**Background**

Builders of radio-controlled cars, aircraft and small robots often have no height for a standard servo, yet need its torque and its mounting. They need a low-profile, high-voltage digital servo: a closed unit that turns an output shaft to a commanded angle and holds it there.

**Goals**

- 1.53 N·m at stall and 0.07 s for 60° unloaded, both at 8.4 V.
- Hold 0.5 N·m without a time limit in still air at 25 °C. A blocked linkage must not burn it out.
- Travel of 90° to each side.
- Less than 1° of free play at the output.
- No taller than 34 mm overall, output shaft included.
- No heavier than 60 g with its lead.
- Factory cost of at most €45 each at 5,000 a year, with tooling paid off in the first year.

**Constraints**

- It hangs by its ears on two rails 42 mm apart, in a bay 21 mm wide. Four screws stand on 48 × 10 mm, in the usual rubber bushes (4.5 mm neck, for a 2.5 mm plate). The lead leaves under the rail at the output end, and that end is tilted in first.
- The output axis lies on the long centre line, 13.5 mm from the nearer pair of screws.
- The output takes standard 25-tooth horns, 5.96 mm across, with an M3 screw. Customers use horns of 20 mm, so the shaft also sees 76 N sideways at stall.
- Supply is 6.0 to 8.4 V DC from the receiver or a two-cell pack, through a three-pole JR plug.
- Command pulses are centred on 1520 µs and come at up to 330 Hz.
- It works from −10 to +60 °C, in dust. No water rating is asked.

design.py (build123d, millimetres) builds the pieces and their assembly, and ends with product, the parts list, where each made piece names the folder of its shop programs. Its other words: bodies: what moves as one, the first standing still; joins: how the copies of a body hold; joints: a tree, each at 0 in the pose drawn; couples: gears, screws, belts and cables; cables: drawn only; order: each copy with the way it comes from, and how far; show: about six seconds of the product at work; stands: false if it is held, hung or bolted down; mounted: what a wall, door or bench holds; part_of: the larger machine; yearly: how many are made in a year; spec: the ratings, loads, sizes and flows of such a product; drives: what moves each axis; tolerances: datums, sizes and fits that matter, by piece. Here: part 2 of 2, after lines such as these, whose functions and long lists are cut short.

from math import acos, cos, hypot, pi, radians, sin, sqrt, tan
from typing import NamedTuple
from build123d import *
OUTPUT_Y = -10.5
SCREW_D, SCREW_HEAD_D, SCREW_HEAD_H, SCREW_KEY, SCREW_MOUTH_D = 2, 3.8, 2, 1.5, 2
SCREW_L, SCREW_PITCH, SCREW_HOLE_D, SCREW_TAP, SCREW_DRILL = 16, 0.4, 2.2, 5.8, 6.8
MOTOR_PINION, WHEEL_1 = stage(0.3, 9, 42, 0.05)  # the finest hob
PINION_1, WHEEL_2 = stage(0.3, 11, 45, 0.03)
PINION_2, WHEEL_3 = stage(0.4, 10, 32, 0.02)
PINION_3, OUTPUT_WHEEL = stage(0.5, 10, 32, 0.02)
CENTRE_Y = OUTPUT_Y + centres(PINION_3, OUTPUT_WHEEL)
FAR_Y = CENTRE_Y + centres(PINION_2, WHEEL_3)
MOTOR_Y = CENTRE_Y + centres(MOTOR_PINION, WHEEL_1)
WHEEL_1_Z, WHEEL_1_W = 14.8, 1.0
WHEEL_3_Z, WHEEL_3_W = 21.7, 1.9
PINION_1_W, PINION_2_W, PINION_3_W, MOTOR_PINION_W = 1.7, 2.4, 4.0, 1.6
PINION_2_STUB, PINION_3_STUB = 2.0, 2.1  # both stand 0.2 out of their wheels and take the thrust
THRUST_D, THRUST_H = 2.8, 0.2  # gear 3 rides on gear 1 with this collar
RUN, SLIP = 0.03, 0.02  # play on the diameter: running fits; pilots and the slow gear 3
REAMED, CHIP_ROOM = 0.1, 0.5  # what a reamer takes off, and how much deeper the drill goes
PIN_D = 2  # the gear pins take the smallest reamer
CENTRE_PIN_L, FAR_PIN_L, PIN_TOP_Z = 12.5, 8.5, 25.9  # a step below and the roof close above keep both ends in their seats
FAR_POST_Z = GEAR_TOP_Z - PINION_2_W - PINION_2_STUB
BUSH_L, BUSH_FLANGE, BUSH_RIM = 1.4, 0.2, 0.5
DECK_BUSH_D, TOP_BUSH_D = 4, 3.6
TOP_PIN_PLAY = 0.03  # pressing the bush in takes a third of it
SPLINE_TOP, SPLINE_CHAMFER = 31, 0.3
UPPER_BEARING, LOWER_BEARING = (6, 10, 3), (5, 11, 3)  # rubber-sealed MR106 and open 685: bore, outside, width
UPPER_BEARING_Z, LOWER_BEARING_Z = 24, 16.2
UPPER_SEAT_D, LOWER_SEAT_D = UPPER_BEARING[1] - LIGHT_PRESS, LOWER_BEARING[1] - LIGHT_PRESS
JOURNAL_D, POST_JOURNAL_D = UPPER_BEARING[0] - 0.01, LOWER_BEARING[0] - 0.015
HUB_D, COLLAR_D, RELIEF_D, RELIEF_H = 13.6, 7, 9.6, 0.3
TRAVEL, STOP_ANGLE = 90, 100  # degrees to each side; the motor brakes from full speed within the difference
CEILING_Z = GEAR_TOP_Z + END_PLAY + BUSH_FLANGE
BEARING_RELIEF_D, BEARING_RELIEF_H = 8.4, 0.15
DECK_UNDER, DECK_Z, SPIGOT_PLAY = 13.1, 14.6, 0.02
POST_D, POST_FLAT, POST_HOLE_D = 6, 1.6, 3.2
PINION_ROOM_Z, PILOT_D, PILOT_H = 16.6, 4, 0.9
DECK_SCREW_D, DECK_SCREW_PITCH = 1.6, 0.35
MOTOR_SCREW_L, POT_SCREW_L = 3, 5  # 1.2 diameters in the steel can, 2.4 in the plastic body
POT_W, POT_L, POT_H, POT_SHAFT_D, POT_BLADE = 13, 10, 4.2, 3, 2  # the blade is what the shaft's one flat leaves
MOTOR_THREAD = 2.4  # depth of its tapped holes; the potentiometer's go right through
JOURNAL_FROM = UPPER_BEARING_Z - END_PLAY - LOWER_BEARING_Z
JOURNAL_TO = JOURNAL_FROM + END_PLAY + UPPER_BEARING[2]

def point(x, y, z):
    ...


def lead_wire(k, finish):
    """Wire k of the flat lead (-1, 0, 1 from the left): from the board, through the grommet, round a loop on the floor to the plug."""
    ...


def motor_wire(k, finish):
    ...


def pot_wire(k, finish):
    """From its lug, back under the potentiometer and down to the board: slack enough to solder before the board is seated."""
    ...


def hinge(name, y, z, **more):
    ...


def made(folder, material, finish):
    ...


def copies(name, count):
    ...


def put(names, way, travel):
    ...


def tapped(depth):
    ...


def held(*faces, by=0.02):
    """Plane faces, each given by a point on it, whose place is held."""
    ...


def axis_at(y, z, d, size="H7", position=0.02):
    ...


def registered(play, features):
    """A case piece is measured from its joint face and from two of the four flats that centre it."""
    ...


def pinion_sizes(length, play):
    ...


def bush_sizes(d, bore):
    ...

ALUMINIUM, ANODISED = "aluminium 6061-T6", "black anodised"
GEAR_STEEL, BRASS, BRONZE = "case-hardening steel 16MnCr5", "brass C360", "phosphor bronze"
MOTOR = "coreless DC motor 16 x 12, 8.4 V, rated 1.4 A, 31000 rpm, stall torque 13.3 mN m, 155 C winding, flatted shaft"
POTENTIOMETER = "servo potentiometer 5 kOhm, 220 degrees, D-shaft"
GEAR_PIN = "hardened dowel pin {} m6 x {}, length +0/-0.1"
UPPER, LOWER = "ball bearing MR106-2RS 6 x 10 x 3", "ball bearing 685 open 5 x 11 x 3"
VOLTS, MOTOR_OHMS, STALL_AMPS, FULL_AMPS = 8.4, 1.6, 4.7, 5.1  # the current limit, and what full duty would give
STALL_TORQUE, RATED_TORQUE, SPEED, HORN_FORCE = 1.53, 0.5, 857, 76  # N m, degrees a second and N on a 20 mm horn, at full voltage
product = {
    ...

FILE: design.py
    "pieces": {
        "Top case": made("top_case", ALUMINIUM, ANODISED),
        "Middle case": made("middle_case", ALUMINIUM, ANODISED),
        "Bottom cover": made("bottom_cover", ALUMINIUM, ANODISED),
        "Output gear": made("output_gear", GEAR_STEEL, "nickel"),
        # Hardening moves the pinions' bores by about 0.002. They are too small to grind here, and stay as reamed
        "Pinion 1": made("pinion_1", GEAR_STEEL, "steel"),
        "Pinion 2": made("pinion_2", GEAR_STEEL, "steel"),
        "Pinion 3": made("pinion_3", GEAR_STEEL, "steel"),
        "Wheel 1": made("wheel_1", BRONZE, "bronze"),
        "Wheel 2": made("wheel_2", GEAR_STEEL, "steel"),
        "Wheel 3": made("wheel_3", GEAR_STEEL, "steel"),
        "Motor pinion": made("motor_pinion", BRASS, "brass"),
        "Deck bush": made("deck_bush", BRASS, "brass"),
        "Top bush": made("top_bush", BRASS, "brass"),
        "Board": made("board", "FR4", "green plastic"),
        "Grommet": made("grommet", "rubber NBR", "black rubber"),
        "Insulating sheet": made("insulating_sheet", "PET", "white plastic"),  # self-adhesive film
        "Thermal pad": made("thermal_pad", "silicone", "grey rubber"),  # a soft, ceramic-filled gap pad
        "Case screw, thread lock": {"bought": f"ISO4762 M{SCREW_D}x{SCREW_L}", "finish": "blackened steel"},
        "Motor screw, thread lock": {"bought": f"ISO7045 M{DECK_SCREW_D}x{MOTOR_SCREW_L}"},
        "Potentiometer screw, thread lock": {"bought": f"ISO7045 M{DECK_SCREW_D}x{POT_SCREW_L}"},  # a locker that suits plastics
        "Centre pin": {"bought": GEAR_PIN.format(PIN_D, CENTRE_PIN_L), "material": "bearing steel 100Cr6", "finish": "steel", "grams": 0.3},
        "Far pin": {"bought": GEAR_PIN.format(PIN_D, FAR_PIN_L), "material": "bearing steel 100Cr6", "finish": "steel", "grams": 0.2},
        "Upper bearing inner ring": {"bought": UPPER, "material": "bearing steel 100Cr6", "finish": "steel", "grams": 0.25},
        "Upper bearing outer ring": {"bought": UPPER, "material": "bearing steel 100Cr6", "finish": "steel", "grams": 0.45},
        "Lower bearing inner ring": {"bought": LOWER, "material": "bearing steel 100Cr6", "finish": "steel", "grams": 0.35},
        "Lower bearing outer ring": {"bought": LOWER, "material": "bearing steel 100Cr6", "finish": "steel", "grams": 0.8},
        "Motor": {"bought": MOTOR, "material": "steel", "finish": "zinc steel", "grams": 10, "threads": tapped(MOTOR_THREAD)},
        "Motor rotor": {"bought": MOTOR, "material": "steel", "finish": "copper", "grams": 1.2},
        "Potentiometer": {"bought": POTENTIOMETER, "material": "PBT-GF30", "finish": "black plastic", "grams": 0.9, "threads": tapped(POT_H)},
        "Potentiometer shaft": {"bought": POTENTIOMETER, "material": "acetal (POM)", "finish": "black plastic", "grams": 0.1},
        # The plug's three contacts aren't drawn
        "Plug": {"bought": "JR servo plug, 3 poles at 2.54 mm, 3 A", "material": "PA6", "finish": "black plastic", "grams": 0.5},
    },
    "bodies": {
        "case": ["Middle case-1"],
        "output": ["Output gear-1", "Upper bearing inner ring-1", "Lower bearing outer ring-1", "Potentiometer shaft-1"],
        "gear 3": ["Pinion 3-1", "Wheel 3-1"],
        "gear 2": ["Pinion 2-1", "Wheel 2-1"],
        "gear 1": ["Pinion 1-1", "Wheel 1-1"],
        "rotor": ["Motor rotor-1", "Motor pinion-1"],
    },
    "joins": [
        *[[f"Pinion {k}-1", f"Wheel {k}-1", "press"] for k in (1, 2, 3)],
        ["Motor pinion-1", "Motor rotor-1", "press"],
        ["Upper bearing outer ring-1", "Top case-1", "press"],
        ["Lower bearing outer ring-1", "Output gear-1", "press"],
        ["Deck bush-1", "Middle case-1", "press"],
        ["Insulating sheet-1", "Bottom cover-1", "glue"],
        # The gear pins are m6 in H7: that fit locates them, and the closed case keeps them in
        ["Centre pin-1", "Deck bush-1", "press"],
        ["Far pin-1", "Middle case-1", "press"],
        *[[bush_copy, "Top case-1", "press"] for bush_copy in copies("Top bush", 2)],
    ],
    "joints": [
        hinge("output", OUTPUT_Y, UPPER_BEARING_Z, range=[-TRAVEL, TRAVEL]),  # the controller's range; the lug meets its lands at STOP_ANGLE
        hinge("gear 3", CENTRE_Y, WHEEL_3_Z),
        hinge("gear 2", FAR_Y, WHEEL_3_Z),
        hinge("gear 1", CENTRE_Y, WHEEL_1_Z),
        hinge("rotor", MOTOR_Y, DECK_UNDER),
    ],
    # The meshes and both gear pins run in grease, which isn't drawn
    "couples": [
        {"follows": "gear 3", "drive": "output", "ratio": -OUTPUT_WHEEL.count / PINION_3.count, "between": ["Pinion 3-1", "Output gear-1"]},
        {"follows": "gear 2", "drive": "gear 3", "ratio": -WHEEL_3.count / PINION_2.count, "between": ["Pinion 2-1", "Wheel 3-1"]},
        {"follows": "gear 1", "drive": "gear 2", "ratio": -WHEEL_2.count / PINION_1.count, "between": ["Pinion 1-1", "Wheel 2-1"]},
        {"follows": "rotor", "drive": "gear 1", "ratio": -WHEEL_1.count / MOTOR_PINION.count, "between": ["Motor pinion-1", "Wheel 1-1"]},
    ],
    "drives": [{"joint": "output", "by": ["Motor-1", "Motor rotor-1"], "rated": RATED_TORQUE, "peak": STALL_TORQUE, "speed": SPEED, "brake": False}],
    # Supply: 6.0 to 8.4 V from the receiver or a two-cell pack, on the red and brown wires to J1. Cutting it removes the torque.
    #   The plug and the 22 AWG lead carry 3 A for good, and a stall for the two seconds at most that the controller allows it.
    # Logic: 3.3 V, 10 mA, from the regulator U2, for the controller U1 and the potentiometer.
    # Command: pulses centred on 1520 us, up to 330 Hz, on the yellow wire to J1 and U1.
    # Motor: 1.4 A at rated torque, from the bridge Q1 to Q4 through J2 and its two wires. A stall takes 3.6 A at 6 V, and 4.7 A at most.
    #   U1's timer chops one low side at 100 kHz, where the winding smooths the current; that leg's high side conducts in the gaps, after 0.5 us of dead time.
    #   U3 drives the high side's gates both ways. U1's comparator ends a pulse when the current, read by U4 at the shunt R14, passes the limit.
    # Heat: rated torque holds for good in still air up to 25 C. U1 adds the winding's rise, worked out from the shunt, to the case's
    #   temperature at TH1, and folds the current back at 140 C in the winding or 85 C at TH1. A warm stall is so cut within a second.
    # Potentiometer: three wires from J3; U1 reads its wiper, and stops the motor if R16 pulls an open wiper out of range.
    # U1's program (position loop, limits and centre) is loaded through TP1 and isn't written here
    "cables": [
        lead_wire(-1, "#f5b81c plastic"), lead_wire(0, "#d01820 plastic"), lead_wire(1, "#42261f plastic"),
        motor_wire(0, "red plastic"), motor_wire(1, "black plastic"),
        pot_wire(0, "black plastic"), pot_wire(1, "white plastic"), pot_wire(2, "red plastic"),
    ],
    "order": [
        {"put": ["Middle case-1"]},
        put(["Deck bush-1"], 1, 8),
        put(["Centre pin-1", "Far pin-1"], 1, 10),
        {"group": "motor", "steps": [{"put": ["Motor-1", "Motor rotor-1"]}, put(["Motor pinion-1"], 1, 5)]},
        put(["@motor"], -1, 16),
        put(copies("Motor screw, thread lock", 2), 1, 14),
        put(["Potentiometer-1", "Potentiometer shaft-1"], -1, 20),
        put(copies("Potentiometer screw, thread lock", 2), 1, 16),
        # The lead comes with its plug crimped on. It is threaded through the grommet, and all eight wires are soldered, before these three are laid in
        put(["Board-1"], -1, 6),
        put(["Grommet-1"], -1, 6),
        {"put": ["Plug-1"], "from": [0, -1, 0], "travel": 10},
        {"group": "gear 1", "steps": [{"put": ["Wheel 1-1"]}, put(["Pinion 1-1"], 1, 4)]},
        put(["@gear 1"], 1, 14),
        {"group": "gear 2", "steps": [{"put": ["Wheel 2-1"]}, put(["Pinion 2-1"], 1, 4)]},
        put(["@gear 2"], 1, 14),
        {"group": "output", "steps": [{"put": ["Output gear-1"]}, put(["Lower bearing inner ring-1", "Lower bearing outer ring-1"], -1, 5)]},
        # The potentiometer is first turned to mid-track, its flat toward the centre pin; the gear then goes on with its lug toward the lead
        put(["@output"], 1, 14),
        {"group": "gear 3", "steps": [{"put": ["Wheel 3-1"]}, put(["Pinion 3-1"], -1, 4)]},
        put(["@gear 3"], 1, 14),
        {"group": "top", "steps": [
            {"put": ["Top case-1"]},
            put(copies("Top bush", 2), -1, 15),
            put(["Upper bearing inner ring-1", "Upper bearing outer ring-1"], -1, 15)]},
        put(["@top"], 1, 20),
        {"group": "cover", "steps": [{"put": ["Bottom cover-1"]}, put(["Insulating sheet-1"], 1, 6), put(["Thermal pad-1"], 1, 6)]},
        put(["@cover"], -1, 8),
        put(copies("Case screw, thread lock", 4), -1, 20),
    ],
    "show": [
        {"move": {"output": TRAVEL}, "seconds": 1.2},
        {"move": {"output": -TRAVEL}, "seconds": 2},
        {"move": {"output": 60}, "seconds": 1.2},
        {"move": {"output": -30}, "seconds": 0.8},
        {"move": {"output": 0}, "seconds": 0.8},
    ],
    # All four gear axes are placed, and so are the roofs over the gear pins and each face in the three chains that end in END_PLAY
    "tolerances": {
        "Top case": registered(0, [
            axis_at(OUTPUT_Y, CEILING_Z + 1, UPPER_SEAT_D, "JS6"), *(axis_at(y, CEILING_Z + 1, TOP_BUSH_D) for y in (CENTRE_Y, FAR_Y)),
            *held((0, (CENTRE_Y + FAR_Y) / 2, CEILING_Z), ((UPPER_SEAT_D + BEARING_RELIEF_D) / 4, OUTPUT_Y, UPPER_BEARING_Z + UPPER_BEARING[2])),
            *held(*((0, y, CEILING_Z + BUSH_L + CHIP_ROOM) for y in (CENTRE_Y, FAR_Y)), by=0.05)]),
        "Middle case": registered(SPIGOT_PLAY, [
            axis_at(OUTPUT_Y, LOWER_BEARING_Z + 1, POST_JOURNAL_D, [-0.008, 0.008], 0.025), axis_at(CENTRE_Y, DECK_Z - 1, DECK_BUSH_D),
            axis_at(FAR_Y, FAR_POST_Z - 1, PIN_D), axis_at(MOTOR_Y, DECK_UNDER + 1, PILOT_D, position=0.04),
            *held((DECK_BUSH_D, CENTRE_Y, DECK_Z), (PIN_D, FAR_Y, FAR_POST_Z), ((POST_D + POST_JOURNAL_D) / 4, OUTPUT_Y, LOWER_BEARING_Z))]),
        "Output gear": {"general": "ISO 2768-fH", "datums": [[(LOWER_SEAT_D + RELIEF_D) / 4, 0, LOWER_BEARING[2]], [LOWER_SEAT_D / 2, 0, 1]], "features": [
            axis_at(0, 1, LOWER_SEAT_D, "JS6"), axis_at(0, JOURNAL_TO - 1, JOURNAL_D, "js5", 0.01), *held(((COLLAR_D + JOURNAL_D) / 4, 0, JOURNAL_FROM))]},
        "Pinion 1": pinion_sizes(WHEEL_1_W + PINION_1_W, RUN),
        "Pinion 2": pinion_sizes(PINION_2_STUB + PINION_2_W, RUN),
        "Pinion 3": pinion_sizes(PINION_3_STUB + PINION_3_W + THRUST_H, SLIP),
        "Deck bush": bush_sizes(DECK_BUSH_D, PIN_D),
        "Top bush": bush_sizes(TOP_BUSH_D, PIN_D + TOP_PIN_PLAY),
    },
    "stands": False,
    "mounted": ["Top case-1"],
    "part_of": "radio-controlled model or small robot",
    "spec": {
        "grams": 52,
        "volts": VOLTS,
        "celsius": [-10, 60],
        "loads": [{"joint": "output", "newton_metres": STALL_TORQUE},
                  {"on": "Output gear-1", "newtons": HORN_FORCE, "way": [1, 0, 0], "at": point(0, OUTPUT_Y, SPLINE_TOP - 1.5)}],
    },
}
